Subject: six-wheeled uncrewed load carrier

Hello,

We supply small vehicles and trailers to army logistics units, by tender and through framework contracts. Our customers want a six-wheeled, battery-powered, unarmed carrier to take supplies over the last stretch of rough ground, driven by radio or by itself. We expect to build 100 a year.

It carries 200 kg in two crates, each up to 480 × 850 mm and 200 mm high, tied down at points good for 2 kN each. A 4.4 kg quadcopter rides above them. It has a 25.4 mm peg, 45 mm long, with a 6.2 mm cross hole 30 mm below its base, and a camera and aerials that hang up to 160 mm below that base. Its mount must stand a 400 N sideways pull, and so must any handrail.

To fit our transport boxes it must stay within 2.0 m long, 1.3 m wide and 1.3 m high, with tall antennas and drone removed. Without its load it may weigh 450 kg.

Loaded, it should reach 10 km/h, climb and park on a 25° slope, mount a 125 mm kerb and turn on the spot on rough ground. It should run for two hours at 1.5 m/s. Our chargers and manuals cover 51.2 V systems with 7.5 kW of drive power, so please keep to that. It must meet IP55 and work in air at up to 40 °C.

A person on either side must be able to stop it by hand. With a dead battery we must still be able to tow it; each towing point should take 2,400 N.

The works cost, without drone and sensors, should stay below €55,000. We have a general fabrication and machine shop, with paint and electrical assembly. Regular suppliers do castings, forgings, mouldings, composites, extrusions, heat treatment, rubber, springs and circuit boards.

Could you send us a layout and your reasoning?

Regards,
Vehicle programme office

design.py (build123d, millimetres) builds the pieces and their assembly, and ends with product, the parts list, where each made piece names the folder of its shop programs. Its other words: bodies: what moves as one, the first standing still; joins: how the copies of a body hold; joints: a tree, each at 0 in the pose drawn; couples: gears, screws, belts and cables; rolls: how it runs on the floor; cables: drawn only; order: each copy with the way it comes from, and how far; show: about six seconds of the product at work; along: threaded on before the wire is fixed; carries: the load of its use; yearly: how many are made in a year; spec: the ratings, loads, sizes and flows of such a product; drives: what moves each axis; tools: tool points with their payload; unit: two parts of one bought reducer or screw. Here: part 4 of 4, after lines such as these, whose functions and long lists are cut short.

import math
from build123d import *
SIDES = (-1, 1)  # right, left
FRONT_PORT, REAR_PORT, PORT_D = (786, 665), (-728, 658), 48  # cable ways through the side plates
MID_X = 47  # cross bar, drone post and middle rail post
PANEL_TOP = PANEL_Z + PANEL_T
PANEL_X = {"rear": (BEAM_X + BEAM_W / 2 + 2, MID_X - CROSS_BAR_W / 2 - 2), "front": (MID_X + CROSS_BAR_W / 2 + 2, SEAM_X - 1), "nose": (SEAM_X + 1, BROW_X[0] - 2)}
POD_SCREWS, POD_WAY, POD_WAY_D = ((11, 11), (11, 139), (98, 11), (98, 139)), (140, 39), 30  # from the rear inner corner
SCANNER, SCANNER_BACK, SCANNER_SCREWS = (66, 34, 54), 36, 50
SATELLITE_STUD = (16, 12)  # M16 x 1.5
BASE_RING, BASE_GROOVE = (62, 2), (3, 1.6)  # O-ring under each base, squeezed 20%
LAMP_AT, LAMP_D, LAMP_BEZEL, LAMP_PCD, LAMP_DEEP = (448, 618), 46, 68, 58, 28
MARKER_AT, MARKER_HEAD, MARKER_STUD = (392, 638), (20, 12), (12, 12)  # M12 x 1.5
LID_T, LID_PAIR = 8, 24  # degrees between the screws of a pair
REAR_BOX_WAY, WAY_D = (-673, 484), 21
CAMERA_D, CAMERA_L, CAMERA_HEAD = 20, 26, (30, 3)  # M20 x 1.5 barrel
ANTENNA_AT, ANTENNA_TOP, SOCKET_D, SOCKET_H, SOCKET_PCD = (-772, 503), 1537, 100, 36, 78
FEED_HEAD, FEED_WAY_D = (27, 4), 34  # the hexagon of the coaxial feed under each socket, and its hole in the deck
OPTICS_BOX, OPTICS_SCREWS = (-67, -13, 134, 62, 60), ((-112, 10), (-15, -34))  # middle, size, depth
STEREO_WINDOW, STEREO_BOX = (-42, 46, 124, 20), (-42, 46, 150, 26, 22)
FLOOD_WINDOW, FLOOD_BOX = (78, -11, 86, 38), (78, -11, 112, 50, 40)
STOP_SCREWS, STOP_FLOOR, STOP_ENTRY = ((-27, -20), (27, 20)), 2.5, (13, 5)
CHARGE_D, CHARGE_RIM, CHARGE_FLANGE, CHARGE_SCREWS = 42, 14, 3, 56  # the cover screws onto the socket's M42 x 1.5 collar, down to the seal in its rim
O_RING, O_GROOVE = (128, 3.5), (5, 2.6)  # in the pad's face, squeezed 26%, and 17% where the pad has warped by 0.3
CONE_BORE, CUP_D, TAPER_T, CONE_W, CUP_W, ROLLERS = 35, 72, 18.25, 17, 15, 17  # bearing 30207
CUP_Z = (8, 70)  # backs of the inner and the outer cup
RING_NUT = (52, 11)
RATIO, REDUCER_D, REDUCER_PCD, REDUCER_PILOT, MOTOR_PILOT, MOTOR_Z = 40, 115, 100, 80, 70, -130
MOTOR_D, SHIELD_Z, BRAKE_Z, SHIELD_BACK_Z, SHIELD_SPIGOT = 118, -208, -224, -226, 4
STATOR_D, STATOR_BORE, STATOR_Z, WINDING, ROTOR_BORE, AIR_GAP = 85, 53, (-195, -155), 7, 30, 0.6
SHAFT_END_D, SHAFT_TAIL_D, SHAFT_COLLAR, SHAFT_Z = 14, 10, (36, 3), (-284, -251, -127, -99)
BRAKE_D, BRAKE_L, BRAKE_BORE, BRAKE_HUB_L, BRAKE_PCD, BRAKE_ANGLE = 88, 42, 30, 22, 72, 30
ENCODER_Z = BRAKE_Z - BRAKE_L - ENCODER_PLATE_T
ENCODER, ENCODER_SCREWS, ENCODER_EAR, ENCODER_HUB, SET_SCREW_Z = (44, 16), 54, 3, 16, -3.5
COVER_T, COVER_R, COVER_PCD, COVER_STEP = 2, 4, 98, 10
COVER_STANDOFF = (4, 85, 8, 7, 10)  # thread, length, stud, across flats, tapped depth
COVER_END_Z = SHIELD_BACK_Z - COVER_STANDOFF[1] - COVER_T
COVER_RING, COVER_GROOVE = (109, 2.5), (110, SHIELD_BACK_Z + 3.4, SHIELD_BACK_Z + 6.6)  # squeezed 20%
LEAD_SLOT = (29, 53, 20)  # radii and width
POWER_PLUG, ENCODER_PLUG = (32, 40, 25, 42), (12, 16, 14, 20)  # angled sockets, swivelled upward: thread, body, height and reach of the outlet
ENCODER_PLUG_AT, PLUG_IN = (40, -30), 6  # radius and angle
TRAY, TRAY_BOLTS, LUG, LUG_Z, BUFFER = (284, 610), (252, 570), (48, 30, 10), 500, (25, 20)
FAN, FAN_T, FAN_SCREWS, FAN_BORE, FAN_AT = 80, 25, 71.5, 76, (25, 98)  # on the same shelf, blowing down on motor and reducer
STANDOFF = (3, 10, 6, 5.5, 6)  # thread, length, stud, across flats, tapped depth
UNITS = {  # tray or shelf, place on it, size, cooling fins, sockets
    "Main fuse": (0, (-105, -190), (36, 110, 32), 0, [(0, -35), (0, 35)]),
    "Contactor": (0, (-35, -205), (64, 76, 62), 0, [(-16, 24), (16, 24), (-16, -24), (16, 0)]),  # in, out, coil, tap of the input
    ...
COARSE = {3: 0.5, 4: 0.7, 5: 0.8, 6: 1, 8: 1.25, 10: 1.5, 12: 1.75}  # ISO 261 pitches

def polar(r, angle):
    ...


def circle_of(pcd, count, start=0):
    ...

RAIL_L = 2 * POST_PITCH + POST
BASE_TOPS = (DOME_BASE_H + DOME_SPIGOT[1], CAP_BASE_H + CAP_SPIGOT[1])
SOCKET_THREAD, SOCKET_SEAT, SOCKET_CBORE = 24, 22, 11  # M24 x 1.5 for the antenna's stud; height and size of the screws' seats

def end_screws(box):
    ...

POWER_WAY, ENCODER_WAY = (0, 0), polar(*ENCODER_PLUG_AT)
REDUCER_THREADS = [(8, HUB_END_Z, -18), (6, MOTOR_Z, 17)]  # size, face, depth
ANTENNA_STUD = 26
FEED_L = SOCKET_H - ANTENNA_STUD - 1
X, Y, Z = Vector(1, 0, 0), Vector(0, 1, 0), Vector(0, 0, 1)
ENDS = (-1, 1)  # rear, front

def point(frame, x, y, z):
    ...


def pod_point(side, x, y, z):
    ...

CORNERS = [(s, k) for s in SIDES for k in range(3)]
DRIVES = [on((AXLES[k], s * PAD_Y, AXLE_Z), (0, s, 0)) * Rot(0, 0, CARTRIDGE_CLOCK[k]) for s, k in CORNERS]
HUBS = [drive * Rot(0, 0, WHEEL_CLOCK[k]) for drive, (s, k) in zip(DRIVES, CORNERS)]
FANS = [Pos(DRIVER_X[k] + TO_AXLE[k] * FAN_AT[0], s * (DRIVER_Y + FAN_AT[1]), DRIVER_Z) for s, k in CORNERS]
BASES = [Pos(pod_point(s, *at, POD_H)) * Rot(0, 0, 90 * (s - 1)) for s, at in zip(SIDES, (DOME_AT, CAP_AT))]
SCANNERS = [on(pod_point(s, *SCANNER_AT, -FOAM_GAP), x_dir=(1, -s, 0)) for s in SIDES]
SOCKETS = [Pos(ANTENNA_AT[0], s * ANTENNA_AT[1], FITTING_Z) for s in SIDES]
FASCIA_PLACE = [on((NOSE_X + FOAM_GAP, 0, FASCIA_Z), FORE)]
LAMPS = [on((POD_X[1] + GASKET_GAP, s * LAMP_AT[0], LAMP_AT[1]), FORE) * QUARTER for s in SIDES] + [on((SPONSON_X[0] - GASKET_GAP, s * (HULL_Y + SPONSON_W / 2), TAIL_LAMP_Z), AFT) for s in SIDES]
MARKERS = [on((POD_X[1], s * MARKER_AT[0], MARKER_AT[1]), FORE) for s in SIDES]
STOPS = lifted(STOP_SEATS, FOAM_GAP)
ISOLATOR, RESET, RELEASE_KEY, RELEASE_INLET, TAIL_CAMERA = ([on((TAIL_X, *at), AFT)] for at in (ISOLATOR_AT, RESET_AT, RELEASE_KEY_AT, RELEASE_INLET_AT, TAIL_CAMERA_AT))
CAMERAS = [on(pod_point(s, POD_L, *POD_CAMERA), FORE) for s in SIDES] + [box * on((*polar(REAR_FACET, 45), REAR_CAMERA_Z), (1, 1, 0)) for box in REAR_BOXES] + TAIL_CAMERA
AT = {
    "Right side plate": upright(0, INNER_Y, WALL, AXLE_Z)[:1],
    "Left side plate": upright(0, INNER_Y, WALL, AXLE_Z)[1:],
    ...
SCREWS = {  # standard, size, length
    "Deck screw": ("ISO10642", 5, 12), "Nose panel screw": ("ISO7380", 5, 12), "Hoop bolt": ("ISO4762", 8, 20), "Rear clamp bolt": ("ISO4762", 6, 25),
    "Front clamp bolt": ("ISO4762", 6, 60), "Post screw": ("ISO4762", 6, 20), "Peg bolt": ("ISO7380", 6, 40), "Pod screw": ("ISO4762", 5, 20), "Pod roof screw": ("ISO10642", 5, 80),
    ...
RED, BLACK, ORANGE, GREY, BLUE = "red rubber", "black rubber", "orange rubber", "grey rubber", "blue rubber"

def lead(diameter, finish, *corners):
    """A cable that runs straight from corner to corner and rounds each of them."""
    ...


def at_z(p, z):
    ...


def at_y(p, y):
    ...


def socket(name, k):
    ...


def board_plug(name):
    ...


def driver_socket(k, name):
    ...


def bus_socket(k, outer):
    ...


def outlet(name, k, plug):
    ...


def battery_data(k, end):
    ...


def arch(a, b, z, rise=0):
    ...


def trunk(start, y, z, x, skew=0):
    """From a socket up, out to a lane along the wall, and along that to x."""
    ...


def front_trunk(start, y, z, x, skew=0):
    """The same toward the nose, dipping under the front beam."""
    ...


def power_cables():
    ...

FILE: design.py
def drive_cables(k):
    side, axle = CORNERS[k]
    feed, supply = socket("Distribution block", 3 + 2 * axle + (side > 0)), driver_socket(k, "supply")
    low_way = [feed, at_z(feed, 628), (30, feed.Y, 628), (70, side * 316, 385), (620, side * 316, 385), (620, supply.Y, 605), at_z(supply, 605), supply]
    found = [lead(10, ORANGE, *(low_way if axle == 2 else arch(feed, supply, 614))),
             lead(14, ORANGE, *arch(driver_socket(k, "motor"), outlet("Drive socket", k, POWER_PLUG), 580)),
             lead(6, GREY, *arch(driver_socket(k, "encoder"), outlet("Encoder socket", k, ENCODER_PLUG), 546))]
    pins, turn, way = COVER_END_Z + COVER_T + PLUG_IN, ENCODER_Z - ENCODER[1] - 3, LEAD_SLOT[1] - 4
    inner = [(diameter, finish, [(x, 36, STATOR_Z[0] - WINDING), (x, 36, SHIELD_Z - 1), (x, way, BRAKE_Z + 4), (x, way, turn), (x, 6, turn), (x, 6, pins)])
             for x, diameter, finish in ((-6.5, 4, RED), (-2, 4, BLACK), (2.5, 4, BLUE), (6.5, 2.6, GREY))]  # three phases of 6 mm2 in PTFE; Hall sensors and thermistor
    inner.append((2.4, RED, [(*polar(BRAKE_D / 2, 112), BRAKE_Z - 29), (*polar(53.5, 112), BRAKE_Z - 29), (*polar(53.5, 112), turn), (-12, -2, turn), (-12, -2, pins)]))
    inner.append((3, GREY, [(*polar(ENCODER[0] / 2, ENCODER_PLUG_AT[1]), ENCODER_Z - 9), (*ENCODER_WAY, ENCODER_Z - 9), (*ENCODER_WAY, pins)]))
    return found + [lead(diameter, finish, *[point(DRIVES[k], *p) for p in path]) for diameter, finish, path in inner]


def bus_cables():
    """CAN, safe torque off and the brakes' release line, from driver to driver: across at each axle, and along the walls between them."""
    release = socket("Release unit", 2)
    return [lead(8, BLUE, *arch(socket("Safety relay", 3), bus_socket(2, True), 622)),
            *[lead(8, BLUE, *arch(bus_socket(k, False), bus_socket(k + 3, False), 560)) for k in range(3)],
            *[lead(8, BLUE, *trunk(bus_socket(a, True), s * 306, 590, bus_socket(b, True).X), at_z(bus_socket(b, True), 590), bus_socket(b, True)) for s, a, b in ((1, 5, 4), (-1, 1, 0))],
            lead(8, BLUE, *trunk(bus_socket(3, True), 232, 598, release.X), at_z(release, 598), release)]


def fan_cables(s):
    """From the board to the middle fan of a side, and on to the other two."""
    rear, middle, front = [point(fan, 0, s * FAN / 2, FAN_T / 2) for fan in FANS[3 * (s > 0):][:3]]
    rise = lambda p: (p, at_y(p, s * 304), (p.X, s * 304, 576))
    return [lead(3, BLACK, *trunk(board_plug("fans") + (0, s * 2.5, 0), s * 315, 634, middle.X, -160), at_y(middle, s * 315), middle),
            *[lead(3, BLACK, *rise(middle + X * 10 * e), *rise(fan)[::-1]) for e, fan in zip(ENDS, (rear, front))]]


def side_cables(s):
    k = s > 0
    port = lambda n: socket("Ethernet switch", 4 * n + 3 * k)
    (fx, fz), (rx, rz) = FRONT_PORT, REAR_PORT
    way, box_way = pod_point(s, *POD_WAY, 0), Vector(REAR_BOX_WAY[0], s * REAR_BOX_WAY[1], 0)
    scanner, behind = point(SCANNERS[k], 0, -s * SCANNER[1] / 2, 24), point(SCANNERS[k], 0, -s * (SCANNER[1] / 2 + 20), 24)
    front_camera, rear_camera = point(CAMERAS[k], 0, 0, -CAMERA_L), point(CAMERAS[2 + k], 0, 0, -CAMERA_L)
    lamp, tail = point(LAMPS[k], 0, 0, -LAMP_DEEP), point(LAMPS[2 + k], 0, 0, -LAMP_DEEP)
    stud, aerial, stop = point(BASES[k], 0, 0, BASE_TOPS[k] - SATELLITE_STUD[1]), point(SOCKETS[k], 0, 0, -FEED_HEAD[1]), point(STOPS[k], 0, 0, STOP_ENTRY[1])
    marker, loop = point(MARKERS[k], 0, 0, -MARKER_STUD[1]), lamp - Z * 12
    a, b, c = way + (-7, s * 4, 0), Vector(way.X + 6, front_camera.Y, 0), way + (-9, -s * 6, 0)
    found = [
        lead(5, GREY, *front_trunk(port(1), s * 333, fz + 7, fx - 10), (fx - 10, s * 400, fz + 7), at_z(a, fz + 7), at_z(a, scanner.Z), behind, scanner),
        lead(5, GREY, *front_trunk(port(2), s * 321, fz + 7, b.X + 4), at_z(b, fz + 7), at_z(b, front_camera.Z), front_camera),
        lead(4, BLACK, *front_trunk(socket("Navigation computer", 3 + 4 * k), s * 333, fz - 5, fx - 10, 25), (fx - 10, s * 400, fz - 5), at_z(c, fz - 5), at_z(c, 750), at_z(stud, 750), stud),
        lead(4, BLACK, *front_trunk(board_plug("head") + (0, s * 2.5, 0), s * 321, fz - 18, fx - 1, 70), (fx - 1, s * 410, fz - 18), (fx - 1, lamp.Y, lamp.Z), lamp),
        lead(3, BLACK, marker, (fx - 10, marker.Y, marker.Z), (fx - 10, loop.Y, loop.Z), loop),
        *fan_cables(s),
        lead(6, BLACK, *trunk(socket("Radio", 1 + k), s * 333, rz - 7, rx - 8), (rx - 8, s * 440, rz - 7), at_z(aerial, rz - 7), aerial),
        lead(5, GREY, *trunk(port(0), s * 321, rz + 8, rx + 10), (rx + 10, s * 420, rz + 8), at_z(box_way, rz + 8), at_z(box_way, rear_camera.Z), rear_camera),
        lead(4, BLACK, *trunk(board_plug("tail") + (0, s * 2.5, 0), s * 308, rz - 14, rx + 6, -70), (rx + 6, s * 390, rz - 14), (rx + 2, tail.Y, tail.Z), tail),
        lead(5, "yellow rubber", *trunk(socket("Safety relay", k), s * 340, stop.Z, stop.X), stop)]
    if k:
        whip, hole = point(AT["Whip antenna"][0], 0, 0, -LID_T), box_way + (-2, 6, 0)
        found.append(lead(3, BLACK, *trunk(socket("Radio", 3), 308, rz + 14, rx - 4), (rx - 4, 430, rz + 14), at_z(hole, rz + 14), at_z(hole, 735), at_z(whip, 735), whip))
    return found


def control_cables():
    def from_nose(box, port, level):
        back, end = point(FASCIA_PLACE[0], box[0], box[1], -box[4]), socket("Ethernet switch", port)
        return lead(5, GREY, back, back - X * 60, (600, back.Y, level), at_z(end, level), end)

    stereo, stereo_port = point(FASCIA_PLACE[0], 11, STEREO_BOX[1] - STEREO_BOX[3] / 2, -15), socket("Navigation computer", 2)
    reset, relay = point(RESET[0], 0, 0, -40), socket("Safety relay", 7)
    astern, astern_port, data, data_port = point(TAIL_CAMERA[0], 0, 0, -CAMERA_L), socket("Ethernet switch", 2), battery_data(1, 1), socket("Navigation computer", 6)
    key, inlet, release = point(RELEASE_KEY[0], 0, 0, -40), point(RELEASE_INLET[0], 0, 0, -24), socket("Release unit", 1)
    return [
        lead(5, GREY, astern, astern + X * 60, (-600, astern_port.Y, 643), at_z(astern_port, 643), astern_port),
        lead(5, BLUE, battery_data(0, 1), battery_data(1, -1)),
        lead(5, BLUE, data, *arch(data + X * 35, data_port, 612)),
        lead(6, ORANGE, inlet, inlet + X * 45, key + (29, 5, 0), key + Y * 5),
        lead(7, ORANGE, key - Y * 5, (-740, key.Y - 5, key.Z), (-600, key.Y - 5, 642), at_z(release, 642), release),
        lead(6, ORANGE, *arch(socket("Safety relay", 9), socket("Release unit", 0), 616, -32)),
        from_nose(OPTICS_BOX, 9, 610), from_nose(FLOOD_BOX, 10, 610),
        lead(5, GREY, stereo, at_z(stereo, 640), at_z(stereo_port, 640), stereo_port),
        lead(5, GREY, *arch(socket("Ethernet switch", 6), socket("Navigation computer", 1), 618)),
        lead(5, GREY, *arch(socket("Ethernet switch", 5), socket("Radio", 0), 604)),
        lead(4, GREY, *arch(socket("Inertial unit", 0), socket("Navigation computer", 5), 610)),
        lead(4, GREY, *arch(board_plug("link"), socket("Navigation computer", 0), 606)),
        lead(5, BLUE, *arch(board_plug("bus"), socket("Safety relay", 4), 616)),
        lead(4, "yellow rubber", *arch(board_plug("stop"), socket("Safety relay", 5), 639)),
        lead(4, BLACK, *arch(board_plug("precharge"), socket("Precharge unit", 1), 596)),
        lead(5, "yellow rubber", *arch(socket("Safety relay", 2), socket("Contactor", 2), 638)),
        lead(4, "yellow rubber", *arch(socket("Radio", 4), socket("Safety relay", 8), 606)),
        lead(4, "yellow rubber", reset, (0, reset.Y, reset.Z), at_z(relay, reset.Z), relay)]


# ================================================================ pieces
SAND, HULL_ALLOY, TUBE_ALLOY, BAR_ALLOY, STEEL = "#b39e8a paint", "aluminium 5052-H32", "aluminium 6063-T6", "aluminium 6061-T6", "mild steel S235"
MADE = [  # material, finish, pieces
    (HULL_ALLOY, SAND, ["Right side plate", "Left side plate", "Axle tunnel", "Floor plate", "Nose plate", "Corner strip", "Tail plate", "Bulkhead", "Top plate", "Brow", "Brow cap",
                        "Lamp box", "Lamp box front", "Lamp box back", "Sponson", "Sponson end", "Lashing tab", "Post cap", "Rear panel", "Front panel", "Nose panel",
                        "Box lid", "Whip lid", "Sensor panel", "Chopper shelf"]),
    (TUBE_ALLOY, SAND, ["Edge tube", "Outrigger", "Kerb", "Cross bar", "Rear beam", "Front beam", "Rail post", "Rail collar", "Stop plate"]),
    (BAR_ALLOY, SAND, ["Hub pad", "Driver pad", "Battery bearer", "Tray lug", "Drain boss", "Tow pad", "Rail", "Edge bar", "Sleeve boss", "Hoop seat", "Litter clamp", "Clamp riser", "Right pod", "Left pod",
                       "Dome base", "Cap base", "Rear box", "Antenna socket", "Fan hood", "Charge cover"]),
    (STEEL, SAND, ["Hoop foot", "Hoop half", "Hoop brace", "Hoop tie", "Hoop sleeve", "Post plate", "Drone post", "Drone saddle"]),
    ("aluminium A356", SAND, ["Rim"]),
    ("PA12", SAND, ["Large radome", "Small radome"]),
    ("foam", "black rubber", ["Rear gasket", "Front gasket", "Nose gasket", "Sensor gasket", "Pod gasket", "Stop gasket"]),
    ("rubber EPDM", "black rubber", ["Box gasket", "Socket gasket", "Lamp gasket", "Hood gasket"]),
    (BAR_ALLOY, "dark grey anodised aluminium", ["Hub housing", "Motor housing", "End shield"]),
    (HULL_ALLOY, "aluminium", ["Power tray", "Control tray", "Riser shim"]),
    (BAR_ALLOY, "aluminium", ["Encoder plate"]),
    ("aluminium 3003-H14", "aluminium", ["Motor cover"]),
    ("alloy steel 42CrMo4", "blackened steel", ["Axle"]),
    ("steel C45", "steel", ["Rotor shaft"]),
    ("FR4", "green", ["Control board"])]


def thread(male, size, start, end, pitch=None):
    return {"male": male, "d": size, "pitch": pitch or COARSE[size], "from": list(start), "to": list(end)}


def axial(male, size, z0, z1, pitch=None, places=((0, 0),)):
    return [thread(male, size, (x, y, z0), (x, y, z1), pitch) for x, y in places]


def bought(name, material, finish, grams, threads=None, **more):
    return {"bought": name, "material": material, "finish": finish, "grams": grams, **({"threads": threads} if threads else {}), **more}


def standoff_threads(size, length, stud, flats, depth):
    return axial(True, size, -1.5 * COARSE[size], -stud) + axial(False, size, length, length - depth)


TAPER = "taper roller bearing 30207, 35 x 72 x 18.25"
REDUCER = "planetary gearbox 115 mm, two stages, 40:1, 230 N m, 368 N m peak, sealed, keyed hollow shafts"
MOTOR = "frameless brushless motor 85 x 40, 48 V, 1.25 kW, 4 N m at 3000 rpm, 10 N m peak, 4800 rpm at most, Hall sensors, thermistor"
BRAKE, ENCODER_KIT = "spring-applied brake 6 N m, 24 V 20 W, 6000 rpm, bore 14, with friction flange", "optical kit encoder, 1024 lines, 5 V, bore 10"
STOP, LAMP, QUAD = "emergency stop box 68 x 68 x 53, rear cable entry, 40 mm twist-release head, 3 NC, IP65", "LED lamp 24 V 10 W, 46 mm, IP67", "quadcopter with camera gimbal"
BOUGHT = {
    "Tyre": bought("tubeless all-terrain tyre 20 x 7-11, 6 ply, 320 kg at 2.4 bar", "rubber NR", "black rubber", 6000),
    "Valve": bought("snap-in tyre valve TR413", "rubber EPDM", "black rubber", 9),
    "Bearing cup": bought(TAPER, "bearing steel 100Cr6", "ground steel", 106),
    "Bearing cone": bought(TAPER, "bearing steel 100Cr6", "ground steel", 214),
    "Shaft seal": bought("rotary shaft seal 50 x 75 x 8, type AS, nbr", "rubber", "black rubber", 42),
    "O-ring": {"bought": f"ORING {O_RING[0]}x{O_RING[1]}"},
    "Cover O-ring": {"bought": f"ORING {COVER_RING[0]}x{COVER_RING[1]}"},
    "Base O-ring": {"bought": f"ORING {BASE_RING[0]}x{BASE_RING[1]}"},
    "Bonded seal": bought("bonded seal M8, 8.7 x 14 x 1, nitrile, 400 bar", "zinc steel", "zinc steel", 0.55),  # ring and lip as one
    "Wheel washer": bought("wedge lock washer pair M12, wide, 13 x 25.4 x 3.4", "steel C45", SAND, 9),
    "Wave washer": bought("wave spring washer for bearing 6203, 39.6 x 33.2 x 0.5, 70 N", "spring steel", "bright steel", 1.4, flexible=True),
    **{name: bought("aluminium round spacer M5 x 2, plain, outside 10", BAR_ALLOY, "aluminium", 0.3) for name in ("Deck spacer", "Pod spacer")},
    **{name: bought("aluminium round spacer M4 x 2, plain, outside 8", BAR_ALLOY, "aluminium", 0.2) for name in ("Fascia spacer", "Stop spacer")},
    "Brake circlip": bought("shaft circlip DIN 471 14 x 1, groove 13.4 x 1.1", "spring steel", "blackened spring steel", 0.65, flexible=True),
    "Rail pin": bought("slotted spring pin ISO 8752 5 x 45", "spring steel", SAND, 4.2),
    "Slot trim": bought("rubber edge trim for 5 mm plate, 324 long", "rubber EPDM", "black rubber", 14),
    "Port trim": bought("rubber edge trim for 6 mm plate, 151 long", "rubber EPDM", "black rubber", 7),
    "Drain plug": bought("taper screw plug DIN906 M12x1.5, steel, hexagon socket 6", STEEL, "zinc steel", 6.9, axial(True, 12, 0, -10, 1.5)),
    "Ring nut": bought("self-locking bearing nut GUK M35x1.5", "steel C45", "zinc steel", 80, axial(False, CONE_BORE, 0, RING_NUT[1], 1.5)),
    "Axle key": bought("parallel key DIN6885 A 10 x 8 x 56, steel C45", "steel C45", "bright steel", 34),
    **{name: bought("parallel key DIN6885 A 5 x 5 x 20, steel C45", "steel C45", "bright steel", 4) for name in ("Input key", "Brake key")},
    "Reducer case": bought(REDUCER, "alloy steel 42CrMo4", "blackened steel", 4200, [t for size, face, depth in REDUCER_THREADS for t in axial(False, size, face, face + depth, None, circle_of(REDUCER_PCD, 4, 45))]),
    "Reducer output": bought(REDUCER, "case-hardening steel 16MnCr5", "steel", 1400),
    "Reducer input": bought(REDUCER, "case-hardening steel 16MnCr5", "steel", 350),
    "Stator stack": bought(MOTOR, "laminated silicon steel", "steel", 825),
    "Stator windings": bought(MOTOR, "copper, potted", "copper", 430),
    "Magnet rotor": bought(MOTOR, "steel ring with buried neodymium magnets", "nickel", 425),
    **{f"Ball bearing {which}": {"bought": "BEARING 6203"} for which in ("inner", "outer")},
    "Brake body": bought(BRAKE, STEEL, "zinc steel", 1050),
    "Brake disc": bought(BRAKE, "steel hub, disc with linings", "black linings", 110),
    "Encoder case": bought(ENCODER_KIT, "PC", "black plastic", 22),
    "Encoder disc": bought(ENCODER_KIT, "aluminium 6061-T6", "aluminium", 6, [thread(False, 3, (0, ENCODER_HUB / 2, SET_SCREW_Z), (0, SHAFT_TAIL_D / 2, SET_SCREW_Z))]),
    "Drive socket": bought("keyed hybrid panel socket M32, angled, swivelling, 4 x 80 A and 9 signal pins, IP67, with panel seal", "zinc", "nickel", 260, axial(True, POWER_PLUG[0], 0, -PLUG_IN - COVER_T, 1.5)),
    "Socket nut": bought("hex lock nut M32x1.5, 36 across flats, 4 high", "brass C360", "nickel", 11, axial(False, POWER_PLUG[0], 0, 4, 1.5)),
    "Encoder socket": bought("keyed panel socket M12, angled, swivelling, 8 pins, IP67, with panel seal", "zinc", "nickel", 25, axial(True, ENCODER_PLUG[0], 0, -PLUG_IN - COVER_T, 1)),
    "Encoder nut": bought("thin panel nut M12x1, hexagon 17, 4 thick, brass", "brass C360", "nickel", 4.6, axial(False, ENCODER_PLUG[0], 0, 4, 1)),
    "Servo driver": bought("servo drive 48 V, 40 A, 80 A peak, CAN, safe torque off, 24 V brake output with 12 V hold and passive release input", BAR_ALLOY, "black paint", 700),
    "Battery": bought("lithium iron phosphate battery 25.6 V 100 Ah, 200 A, 400 A peak, with protection board, thermistor, isolated CAN and touch-proof plug terminals", STEEL, "#2f4f6f paint", 23000),
    "Tray buffer": bought("rubber buffer mount 25 x 20 M6, stud 18 mm and tapped hole", "rubber NR", "black rubber", 24, axial(True, 6, 0, -18) + axial(False, 6, BUFFER[1], BUFFER[1] - 8)),
    "Standoff": bought("male-female hexagon standoff M3 x 10 + 6, 5.5 across flats, brass", "brass", "brass", 2.23, standoff_threads(*STANDOFF)),
    "Cover standoff": bought("male-female hexagon standoff M4 x 85 + 8, 7 across flats, steel", STEEL, "zinc steel", 28, standoff_threads(*COVER_STANDOFF)),
    "Main fuse": bought("ANL fuse 200 A 80 V in covered holder", "PBT-GF30 V0", "black plastic", 180),
    "Contactor": bought("sealed contactor 48 V 300 A, coil 24 V, with covered terminals", "PBT-GF30 V0", "black plastic", 450),
    "Precharge unit": bought("precharge relay 24 V with resistor 33 ohm 50 W", BAR_ALLOY, "gold", 140),
    "Distribution block": bought("fused distribution block 58 V 400 A, 6 x 40 A, 70 A and 3 A, with return bar", "PBT-GF30 V0", "dark grey plastic", 1400),
    "Auxiliary fuses": bought("covered fuse block 58 V, 3 A, 2 x 10 A and 40 A, with return bar", "PBT-GF30 V0", "dark grey plastic", 260),
    "Brake chopper": bought("brake chopper 57 V with resistor 0.45 ohm and thermal cut-out, 300 W on a plate, 105 kJ at a time", BAR_ALLOY, "aluminium", 1900),
    "Release unit": bought("relay and diode module 24 V 10 A, two fused inputs", "PBT-GF30 V0", "dark grey plastic", 120),
    "Converter 24 V": bought("DC-DC converter 48 V to 24 V, 240 W", BAR_ALLOY, "aluminium", 900),
    "Converter 12 V": bought("DC-DC converter 48 V to 12 V, 180 W", BAR_ALLOY, "aluminium", 600),
    "Radio": bought("mesh radio, 2 x 2 MIMO, with radio stop receiver, 20 W over Ethernet", BAR_ALLOY, "#4b5338 paint", 700),
    "Safety relay": bought("two-channel safety relay 24 V, delayed contacts, monitored reset", "PA6-GF30 V0", "yellow plastic", 300),
    "Ethernet switch": bought("Ethernet switch 12 V, 11 ports, with power over Ethernet", BAR_ALLOY, "#30435a paint", 650),
    "Navigation computer": bought("fanless navigation computer 12 V 60 W, with two satellite receivers", BAR_ALLOY, "black paint", 2000),
    "Inertial unit": bought("inertial measurement unit 5 V", BAR_ALLOY, "orange paint", 80),
    "Fan": bought("axial fan 80 x 80 x 25, 24 V 2.4 W, IP55", "PBT-GF30", "black plastic", 75),
    "Breather": bought("screw-in membrane vent M12x1.5, IP68, with seal", "PA6", "black plastic", 2.5, axial(True, 12, 0, -10, 1.5)),
    "Isolator": bought("battery isolator switch 58 V 300 A, IP67, with panel seal", "PA6-GF30 V0", "#8a2a22 plastic", 260),
    "Reset button": bought("push button 22 mm, 1 NO, IP67, with panel seal", "stainless steel 304", "black paint", 35, axial(True, 22, 0, -14, 1)),
    **{name: bought("hex lock nut M22x1, 26 across flats, 2.5 high", "brass C360", "nickel", 4, axial(False, 22, 0, 2.5, 1)) for name in ("Reset nut", "Release nut")},
    "Release switch": bought("key switch 22 mm, 1 NO and 1 NC, 24 V 10 A, IP67, with panel seal", "stainless steel 304", "black paint", 45, axial(True, 22, 0, -14, 1)),
    "Release inlet": bought("keyed two-pole inlet 22 mm, 24 V 10 A, IP67, with captive cap and panel seal", "PA6-GF30 V0", "black plastic", 25, axial(True, 22, 0, -14, 1)),
    "Charge socket": bought("keyed charge socket 58 V 30 A, flanged, collar M42x1.5, IP67, with rim seal and panel seal", "PA6-GF30 V0", "black plastic", 90, axial(True, CHARGE_D, CHARGE_FLANGE, CHARGE_RIM, 1.5)),
    "Lanyard": bought("wire rope lanyard 1.5 mm, with loop and eye", "stainless steel 304", SAND, 11, flexible=True),
    "Marker lamp": bought("LED marker lamp 24 V 0.3 W, stud M12x1.5, IP67, with panel seal", BAR_ALLOY, "#2a2426 paint", 14, axial(True, MARKER_STUD[0], 0, -MARKER_STUD[1], 1.5)),
    "Tow eye": bought("eye bolt DIN580 M12", "stainless steel 304", SAND, 180, axial(True, 12, 0, -20.5)),
    "Corner bumper": bought("rubber bump stop 34 x 25, stud M8", "rubber NR", SAND, 30, axial(True, 8, 0, -16)),
    "Gland": {"bought": "GLAND M12"},
    "Peg nut": {"bought": "ISO7040 M6", "finish": SAND},
    "Stop box": bought(STOP, "ABS", "#e0a030 plastic", 111),
    "Stop head": bought(STOP, "PA6", "red plastic", 28),
    "Lamp": bought(LAMP, BAR_ALLOY, SAND, 90),
    "Headlamp lens": bought(LAMP, "PC", "#c8ced2 plastic", 8),
    "Tail lamp lens": bought(LAMP, "PC", "#7a1c18 plastic", 8),
    "Barrel camera": bought("barrel camera M20, 3 W over Ethernet, IP67, with panel seal", BAR_ALLOY, "black paint", 35, axial(True, CAMERA_D, 0, -CAMERA_L, 1.5)),
    "Window glass": bought("infrared filter glass 93 x 61 x 3", "glass", "#1f5a60 paint", 42),
    "Laser scanner": bought("solid-state laser scanner, 8 W over Ethernet", BAR_ALLOY, "black paint", 190),
    "Camera block": bought("day and thermal camera with range finder, 10 W over Ethernet, IP67, with panel seal", BAR_ALLOY, "#2a2426 paint", 620, axial(False, 3, 0, -8, None, OPTICS_SCREWS)),
    "Stereo camera": bought("stereo camera 5 V 3 W, IP65, with panel seal", BAR_ALLOY, "#8d8498 paint", 120, axial(False, 3, 0, -8, None, end_screws(STEREO_BOX))),

    "Infrared flood": bought("infrared flood lamp, 12 W over Ethernet, IP67, with panel seal", BAR_ALLOY, "#2a2426 paint", 260, axial(False, 3, 0, -8, None, end_screws(FLOOD_BOX))),
    **{name: bought(f"satellite navigation {kind}, sealed stud M16x1.5 with fixed lead", "PC", "white plastic", grams, axial(True, SATELLITE_STUD[0], 0, -SATELLITE_STUD[1], 1.5))
       for name, kind, grams in (("Satellite array", "antenna array 118 mm", 420), ("Heading antenna", "patch antenna 66 mm", 120))},
    "Antenna feed": bought("coaxial antenna mount 50 ohm, M24x1.5, sprung centre contact, with fixed lead", "brass C360", "nickel", 45, axial(True, SOCKET_THREAD, 0, FEED_L, 1.5)),
    "Rod antenna": bought("glass-fibre rod antenna 50 ohm on a spring foot, sealed stud M24x1.5", "PA6-GF30", "#7d7562 paint", 1100, axial(True, SOCKET_THREAD, 0, -ANTENNA_STUD, 1.5)),
    "Whip antenna": bought("whip antenna 50 ohm, sealed stud M8", "stainless steel 304", "#7d7562 paint", 25, axial(True, 8, 0, -8)),
    "Drone": bought(QUAD, "PA6-GF30", "#3a4048 plastic", 4200, prop=True),
    "Propeller": bought(QUAD, "PA6-GF30", "#8d939c plastic", 40, prop=True)}
PAINTED_HEADS = ("Deck screw", "Nose panel screw", "Hoop bolt", "Rear clamp bolt", "Front clamp bolt", "Post screw", "Peg bolt", "Radome screw", "Box screw", "Socket screw", "Hood screw",
                 "Sensor screw", "Fascia screw", "Lamp screw", "Pod roof screw", "Wheel bolt")
PIECES = {
    **{name: {"folder": name.lower().replace(" ", "_"), "material": material, "finish": finish} for material, finish, names in MADE for name in names},
    **BOUGHT,
    **{name: {"bought": "{} M{}x{}".format(*screw), **({"finish": SAND} if name in PAINTED_HEADS else {})} for name, screw in SCREWS.items()}}


# ================================================================ joins, bodies and order
def named(name, part=0, parts=1):
    """The copies of a piece; or, of so many equal parts of them, one."""
    count = len(AT[name]) // parts
    return [f"{name}-{k + 1}" for k in range(part * count, (part + 1) * count)]


def joined(kind, first, second):
    """Pairs two lists of copies; the shorter one is shared out evenly over the longer."""
    first, second = [named(v) if isinstance(v, str) else v for v in (first, second)]
    count = max(len(first), len(second))
    return [[first[k * len(first) // count], second[k * len(second) // count], kind] for k in range(count)]


WALLS = ["Right side plate-1", "Left side plate-1"]
PODS = ["Right pod-1", "Left pod-1"]
WELDS = [  # MIG with wire 5356 on the aluminium, MAG on the steel; the seams of the hull's skin run unbroken, and the front beam's stop 20 short of each tapped hole
    *[(name, [wall]) for wall in WALLS for name in ("Axle tunnel", "Floor plate", "Nose plate", "Tail plate", "Bulkhead", "Top plate")],
    ("Floor plate", named("Axle tunnel")[:2]), ("Floor plate", named("Axle tunnel")[1:]), ("Tail plate", ["Axle tunnel-1"]), ("Nose plate", ["Axle tunnel-3"]),
    ("Bulkhead", [f"Axle tunnel-{k}" for k in (1, 2, 2, 3)]), ("Corner strip", "Nose plate"), ("Battery bearer", "Floor plate"), ("Tray lug", "Bulkhead"),
    ("Drain boss", "Axle tunnel"), ("Tow pad", "Tail plate"), ("Chopper shelf", ["Bulkhead-4"]),
    *[(name, WALLS) for name in ("Corner strip", "Hub pad", "Driver pad", "Chopper shelf", "Tow pad", "Front beam", "Outrigger", "Lamp box", "Lamp box front", "Lamp box back", "Sponson")],
    *[(name, "Top plate") for name in ("Nose plate", "Tail plate", "Bulkhead", "Corner strip", "Brow", "Brow cap", "Lamp box", "Lamp box front", "Lamp box back", "Sponson", "Sponson end", "Stop plate",
                                       "Edge tube", "Edge bar", "Outrigger", "Kerb", "Cross bar", "Rear beam", "Front beam", "Sleeve boss", "Hoop seat")],
    ("Brow", "Nose plate"), ("Brow cap", "Brow"), ("Brow cap", "Nose plate"), ("Lamp box front", "Lamp box"), ("Lamp box back", "Lamp box"), ("Sponson end", "Sponson"), ("Lashing tab", named("Edge tube") * 2),
    (named("Sleeve boss")[:2], "Cross bar"), (named("Sleeve boss")[2:], "Rear beam"), ("Rail post", "Edge tube"), ("Post cap", "Rail post"), ("Rail post", "Rail"), ("Rail collar", named("Rail post")[::3]),
    ("Hoop half", "Hoop foot"), ("Hoop brace", "Hoop foot"), ("Hoop brace", "Hoop half"), ("Hoop half", "Hoop sleeve"), ("Hoop tie", "Hoop half"), ("Hoop tie", "Hoop brace"),
    ("Post plate", "Drone post"), ("Drone saddle", "Drone post")]
# Cups, cones, inner rings, shaft seals and spring pins are pressed. Keys are tapped into P9 seats, drawn line to line; the cover's O-ring is stretched into its groove,
# the valve is pulled into its hole, and air holds the tyre's beads on their seats: all listed as pressed
PRESSED = [("Bearing cup", "Hub housing"), ("Shaft seal", "Hub housing"), ("Bearing cone", "Axle"), ("Axle key", "Axle"), ("Input key", "Rotor shaft"), ("Brake key", "Rotor shaft"),
           ("Ball bearing inner", "Rotor shaft"), ("Cover O-ring", "End shield"), ("Tyre", "Rim"), ("Valve", "Rim"), ("Rail pin", "Rail")]
# Retaining compound in the motor; sealant for glass and radome, which is changed together with its base
BONDED = [("Stator stack", "Motor housing"), ("Magnet rotor", "Rotor shaft"), ("Window glass", PODS), ("Large radome", "Dome base")]
WHEEL_NAMES = [f"{place} {side}" for side in ("right", "left") for place in ("rear", "middle", "front")]
ON_WHEEL = ("Axle", "Bearing cone", "Ring nut", "Axle key", "Reducer output", "Rim", "Tyre", "Valve", "Wheel washer", "Wheel bolt")
ON_ROTOR = ("Rotor shaft", "Magnet rotor", "Ball bearing inner", "Input key", "Brake key", "Brake disc", "Brake circlip", "Encoder disc", "Hub set screw", "Reducer input")


def rounded(vector):
    return [round(v, 4) for v in vector]


def way_of(copy):
    name, _, number = copy.rpartition("-")
    return Plane(AT[name][int(number) - 1]).z_dir


def put(what, way, travel):
    return {"put": named(what) if isinstance(what, str) else what, "from": rounded(way), "travel": travel}


def fit(what, travel=None):
    """Steps that bring copies in along their own z; a screw comes from its length away."""
    what = named(what) if isinstance(what, str) else what
    travel = travel or SCREWS[what[0].rpartition("-")[0]][2] + 5
    ways = {tuple(rounded(way_of(copy))): None for copy in what}
    return [put([copy for copy in what if tuple(rounded(way_of(copy))) == way], way, travel) for way in ways]


def both(name, way, travel):
    """The right half of the copies, then the left, each from its own side."""
    x, y, z = way
    return [put(named(name, k, 2), (x, s * y, z), travel) for k, s in enumerate(SIDES)]


def both_ways(name, *moves):
    """The same by several moves, which are given for the left side."""
    return [{"put": named(name, k, 2), "path": [[x, s * y, z] for x, y, z in moves]} for k, s in enumerate(SIDES)]


def group(name, steps, way, travel):
    return [{"group": name, "steps": steps}, put(["@" + name], way, travel)]


def weld_steps():
    top = [{"put": named("Top plate")}, put("Hoop seat", Z, 50), put("Rear beam", Z, 60), put("Cross bar", Z, 60), put("Sleeve boss", Z, 60), put("Front beam", -Z, 50)]
    return [
        {"put": WALLS[:1]}, put("Axle tunnel", Y, 50), put("Floor plate", Z, 500), put("Tail plate", -X, 80), put("Nose plate", X, 100), put(WALLS[1:], Y, 50),
        *both("Corner strip", (0.7, 0.7, 0), 40), put("Drain boss", -Z, 30), *fit("Tow pad", 40), put("Battery bearer", Z, 500), put("Bulkhead", Z, 480),
        put("Tray lug", Z, 230), put("Chopper shelf", Z, 420), put("Driver pad", Z, 260), *fit("Hub pad", 40), *group("top", top, Z, 100), put("Brow", Z, 60), *both("Brow cap", Y, 30),
        *both("Outrigger", -Z, 40), *both("Stop plate", -Z, 40), *both("Lamp box", -Z, 40), put("Lamp box front", X, 40), *both_ways("Lamp box back", -X * 10, Y * 220), *both("Sponson", -Z, 40),
        *both("Sponson end", Y, 40), *both("Edge bar", Y, 40), *both("Edge tube", Y, 40), put("Lashing tab", -Z, 30),
        put("Rail post", Z, 50), put("Rail collar", X, 30), put("Rail", X, RAIL_L + 20), put("Post cap", Z, 20), put("Kerb", Z, 120)]


def cartridge_steps(k):
    of = lambda *names: [copy for name in names for copy in named(name, k, 6)]
    out, key_way = Plane(DRIVES[k]).z_dir, Plane(DRIVES[k]).x_dir
    bearing = lambda i: [of("Bearing cup")[i], of("Bearing cone")[i]]
    balls = lambda i: [of("Ball bearing inner")[i], of("Ball bearing outer")[i]]
    rotor = [{"put": of("Rotor shaft")}, put(of("Magnet rotor"), -out, 130), put(balls(0), -out, 90), put(balls(1), out, 60)]
    motor = [{"put": of("Motor housing")}, put(of("Stator stack", "Stator windings"), -out, 70), *group(f"rotor {k + 1}", rotor, -out, 120), put(of("Input key", "Brake key"), key_way, 70),
             put(of("Wave washer"), -out, 80), put(of("End shield"), -out, 90)]
    key = {"put": of("Axle key"), "path": [rounded(Plane(HUBS[k]).x_dir * 10), rounded(-out * 70)]}
    cover = [{"put": of("Motor cover")}, put(of("Drive socket", "Encoder socket"), -out, 20), put(of("Socket nut", "Encoder nut"), out, 110)]
    return fit(of("O-ring"), 20) + group(f"cartridge {k + 1}", [
        {"put": of("Hub housing")}, put(bearing(1), out, 40), put(of("Shaft seal"), out, 20), put(of("Axle"), out, 200), put(bearing(0), -out, 100), put(of("Ring nut"), -out, 80),
        key, put(of("Reducer case", "Reducer output", "Reducer input"), -out, 70), *fit(of("Bonded seal"), 115), *fit(of("Reducer screw"), 115),
        *group(f"motor {k + 1}", motor, -out, 45), *fit(of("Motor screw")), *fit(of("Cover standoff"), 70), put(of("Brake body", "Brake disc"), -out, 100), put(of("Brake circlip"), -out, 80),
        put(of("Encoder plate"), -out, 60), *fit(of("Brake screw"), 105), put(of("Encoder case", "Encoder disc"), -out, 50), *fit(of("Encoder screw"), 50), *fit(of("Hub set screw"), 40),
        put(of("Cover O-ring"), -out, 100), *group(f"cover {k + 1}", cover, -out, 105), *fit(of("Cover screw"))], out, 520) + fit(of("Hub bolt"), 115)


def unit_steps(bay, travel):
    units = [name for name in UNITS if UNITS[name][0] == bay]
    return [put([f"{name}-1" for name in units], Z, travel), *fit([f"Unit screw-{2 * k + i}" for k, name in enumerate(UNITS) if name in units for i in (1, 2)], travel)]


def tray_steps(bay):
    steps = [{"put": named(("Power tray", "Control tray")[bay])}, *unit_steps(bay, 80)]
    if bay:
        steps += [*fit("Standoff", 80), *fit("Control board", 80), *fit("Board screw", 80)]
    return group(f"tray {bay + 1}", steps, Z, 320) + fit(named("Tray screw", bay, 2), 300)


def pod_steps(k):
    base, antenna, radome = (("Dome base", "Satellite array", "Large radome"), ("Cap base", "Heading antenna", "Small radome"))[k]
    steps = [{"put": PODS[k:k + 1]}, *fit(named("Window glass", k, 2), 20), *fit(named("Barrel camera")[k:k + 1], 40), *fit(named("Base O-ring", k, 2), 20), *fit(base, 20), *fit(named("Base screw", k, 2), 130),
             *fit(antenna, 80), *fit(radome, 60), *(fit("Radome screw") if k else [])]
    return group(f"pod {k + 1}", steps, Z, 130) + both_ways("Pod screw", -Z * 60, Y * 220)[k:k + 1] + fit(named("Pod roof screw", k, 2))


def socket_steps(k):
    return group(f"antenna socket {k + 1}", [{"put": named("Antenna socket", k, 2)}, put(named("Antenna feed", k, 2), -Z, 20)], Z, 80)


def hoop_steps(k):
    halves, feet = named("Hoop half", k, 2), named("Hoop foot", k, 2)
    steps = [{"put": named("Hoop sleeve", k, 2)}, put(halves[:1], -Y, 70), put(halves[1:], Y, 70), put(named("Hoop brace", k, 2), X * ENDS[k], 60), put(named("Hoop tie", k, 2), -Z, 50), put(feet, -Z, 20)]
    return group(f"hoop {k + 1}", steps, Z, 120) + fit(named("Hoop bolt", k, 2))


def wheel_steps(k):
    out = Plane(DRIVES[k]).z_dir
    steps = [{"put": named("Rim", k, 6)}, *fit(named("Valve", k, 6), 70), put(named("Tyre", k, 6), out, 180)]
    return group(f"wheel {k + 1}", steps, out, 200) + fit(named("Wheel washer", k, 6), 70) + fit(named("Wheel bolt", k, 6), 70)


ORDER = [
    *weld_steps(),
    *[step for k in range(6) for step in cartridge_steps(k)],
    *fit("Slot trim", 15), *fit("Port trim", 15), *fit("Drain plug", 30), *fit("Tow eye", 40), *fit("Corner bumper", 30), *fit("Rail pin", 60),
    *unit_steps(2, 450), *fit("Servo driver", 280), *fit("Driver screw", 280), *fit("Fan", 280), *fit("Fan screw", 280),
    *fit("Isolator", 70), *fit("Isolator screw"), *fit("Reset button", 50), *fit("Reset nut", 50), *fit("Release switch", 50), *fit("Release inlet", 50), *fit("Release nut", 50),
    *fit("Charge socket", 40), *fit("Charge socket screw"), *fit("Charge cover", 30), {"put": named("Lanyard"), "in_place": "tied"}, *fit("Lanyard screw"),
    *fit("Battery", 600), *fit("Battery bolt", 560), *fit("Tray buffer", 340), *tray_steps(0), *tray_steps(1),
    *group("sensors", [{"put": named("Sensor panel")}, put("Sensor gasket", -X, 20), put("Fascia spacer", -X, 20), put(["Camera block-1", "Stereo camera-1", "Infrared flood-1"], -X, 20), *fit("Sensor screw")], X, 90),
    *fit("Fascia screw"), *fit("Breather", 30), *fit("Hood gasket", 30), *fit("Fan hood", 30), *fit("Hood screw"),
    *fit("Socket gasket", 80), *socket_steps(0), *socket_steps(1), *fit("Socket screw", 60),  # their leads are guided in through the tail lamps' open holes
    *fit("Lamp gasket", 20), *[put([lamp, lens], way_of(lamp), 60) for lamp, lens in zip(named("Lamp"), named("Headlamp lens") + named("Tail lamp lens"))], *fit("Lamp screw"), *fit("Marker lamp", 60),
    *fit("Gland", 20), *fit("Stop gasket", 90), *fit("Stop spacer", 90), *[put(named("Stop box", k, 2) + named("Stop head", k, 2), Y * s, 90) for k, s in enumerate(SIDES)], *fit("Stop screw", 90),
    put("Pod gasket", Z, 60), put("Pod spacer", Z, 20), *fit("Laser scanner", 60), *fit("Scanner screw"), *pod_steps(0), *pod_steps(1),
    *fit(named("Box gasket", 0, 2), 60), *fit("Rear box", 60), *fit(named("Barrel camera")[2:], 30), *fit(named("Box gasket", 1, 2), 20),
    *fit("Box lid", 20), *fit("Whip lid", 20), *fit("Box screw"), *fit("Whip antenna", 20),
    put([f"{which.title()} gasket-1" for which in PANEL_X], Z, 250), put("Deck spacer", Z, 20), put("Riser shim", Z, 20),
    put([f"{which.title()} panel-1" for which in PANEL_X], Z, 250), *fit("Deck screw"), *fit("Nose panel screw"),
    *fit("Clamp riser", 60), put("Litter clamp", Z, 60), *fit("Rear clamp bolt"), *fit("Front clamp bolt"), *hoop_steps(0), *hoop_steps(1),
    *group("post", [{"put": named("Drone post")}, put("Post plate", -Z, 20), put("Drone saddle", Z, 20)], Z, 60), *fit("Post screw"),
    *fit("Rod antenna", 40), *[step for k in range(6) for step in wheel_steps(k)],
    put(named("Drone") + named("Propeller"), Z, 220), *fit("Peg bolt"), *fit("Peg nut", 20)]

product = {
    "name": "Six-wheeled uncrewed carrier",
    "yearly": 100,
    "pieces": PIECES,
    "bodies": {"frame": WALLS[:1],
               **{f"{name} {body}": [copy for piece in pieces for copy in named(piece, k, 6)] for k, name in enumerate(WHEEL_NAMES) for body, pieces in (("wheel", ON_WHEEL), ("rotor", ON_ROTOR))}},
    "joins": [join for kind, pairs in (("weld", WELDS), ("press", PRESSED), ("glue", BONDED)) for pair in pairs for join in joined(kind, *pair)],
    "joints": [{"name": f"{name} {body}", "type": "hinge", "on": "frame", "moves": f"{name} {body}", "at": rounded(point(DRIVES[k], 0, 0, z)), "axis": [0, 1, 0]}
               for k, name in enumerate(WHEEL_NAMES) for body, z in (("wheel", sum(CUP_Z) / 2), ("rotor", sum(STATOR_Z) / 2))],
    "couples": [{"follows": f"{name} rotor", "drive": f"{name} wheel", "ratio": RATIO, "between": [f"Reducer input-{k + 1}", f"Reducer output-{k + 1}"], "unit": True} for k, name in enumerate(WHEEL_NAMES)],
    # 4 N m, and 8 N m at the drivers' limit, through 40:1 at 92%: 147 and 294 N m, up to 3000 rpm or 2 m/s; 4800 rpm is 120 rpm at the wheel, 3.1 m/s.
    # At 590 kg a wheel needs 24 N m for 0.5 m/s2 on rough ground, 192 for a turn on the spot there, and 250 on the middle axle at a 150 mm kerb.
    # On 30 degrees the axles bear 430, 1670 and 2910 N: at a grip of 0.8 the four lower wheels climb with 175 N m each, for minutes; 25 degrees asks 134, within the rating.
    # Each brake holds 240 N m, so tyres and brakes hold 3600 N there against a pull of 2900.
    "drives": [{"joint": f"{name} wheel", "by": [f"Stator stack-{k + 1}", f"Magnet rotor-{k + 1}"], "rated": 147, "peak": 294, "speed": 720, "brake": True} for k, name in enumerate(WHEEL_NAMES)],
    "rolls": {"along": [1, 0, 0], "wheels": [[f"{name} wheel", f"Tyre-{k + 1}"] for k, name in enumerate(WHEEL_NAMES)]},
    "tools": [{"on": "Front panel-1", "at": [MID_X, 0, PANEL_TOP], "payload_kg": 200}],
    "carries": [{"on": ["Rear panel-1", "Front panel-1"], "newtons": 2000}],
    # 51.2 V, 100 Ah, floating: two batteries in series, 200 A fuse, isolator, contactor, distribution block; 50 mm2 silicone cable that bears 250 A. The load is 170 A, 340 A for seconds.
    #   Six drivers, 27 A each, on 40 A slow fuses and 2 x 6 mm2 cables.
    #   Each driver: hybrid cable to its motor's phases (31 A, 63 A peak, on 6 mm2 and 80 A pins), Hall sensors, thermistor and brake (24 V 0.85 A); 5 V cable to its encoder.
    #   It lifts the brake with 24 V for half a second, then holds it with 12 V, which keeps the coil and the encoder on it cool under their cover.
    #   Ahead of the contactor, on the full 50 mm2, so that the controls start first and outlast a stop: the auxiliary fuses, with both converters (10 A each),
    #   the charge socket (30 A, on a 40 A fuse and 2 x 6 mm2) and the precharge unit, whose thin leads have a 3 A fuse at each end.
    #   Braking: the batteries report charge, heat and the current that they will take to the computer by CAN, and are charged to 55 V only. Above 57 V the chopper
    #   (70 A slow fuse, 2 x 10 mm2) takes 7 kW for 15 s, time to stop on the brakes.
    # 24 V, 10 A: converter to the safety relay, the release unit and the control board. The board switches the precharge relay, two headlamps with their markers,
    #   two tail lamps and six fans, reads the relay's state, and talks to the drivers by CAN and to the computer by a serial link.
    # 12 V, 15 A: converter to the switch and to the computer, which feeds the inertial unit, the stereo camera and both satellite antennas.
    #   The switch feeds the radio, scanners, cameras and flood lamp over Ethernet; the radio has the two rods and the whip.
    # Stop: either button, by two of its NC contacts, or the radio opens the safety relay. The drivers brake; a second later it takes safe torque off on the bus cable
    #   and drops the contactor, and the brakes close. Start: isolator on, the board precharges, the reset button closes relay and contactor.
    # Towing: the key on the tail opens the safety relay and puts 24 V 5.1 A on two 1 mm2 cores of the bus cable, which reach each brake through a fused diode, past contactor
    #   and driver. The release unit takes it from the converter or, with a dead battery, from the inlet beside the key. Each stop button's third contact closes the brakes again.
    # Heat: the hull is sealed and breathes through two membranes. A fan over each finned motor carries its heat to 5 m2 of aluminium skin, about 45 W/K:
    #   600 W in cruising is 13 K; the 1.5 kW of rated load would be 33 K, but empties the batteries in 35 minutes.
    # Out and return cores share one cable. Plugs, and the ties that hold the cables at each bulkhead, are not drawn
    "cables": [*power_cables(), *[cable for k in range(6) for cable in drive_cables(k)], *bus_cables(), *side_cables(-1), *side_cables(1), *control_cables()],
    "order": ORDER,
    "show": [{"move": {"roll": 1600}, "seconds": 2.5}, {"move": {"roll": -400}, "seconds": 2.5}, {"move": {"roll": 0}, "seconds": 1}],
    "spec": {"grams": 354000,  # an estimate: 350 kg empty, and the drone
             "size": [None, None, ANTENNA_TOP], "volts": 51.2, "watts": 7500, "ip": 55,
             "loads": [{"on": "Tow eye-1", "newtons": 2400, "way": [-1, 0, 0]},  # half the drag with all tyres skidding
                       {"on": "Drone saddle-1", "newtons": 400, "way": [1, 0, 0]}, {"on": "Rail-1", "newtons": 400, "way": [0, -1, 0]}]}}
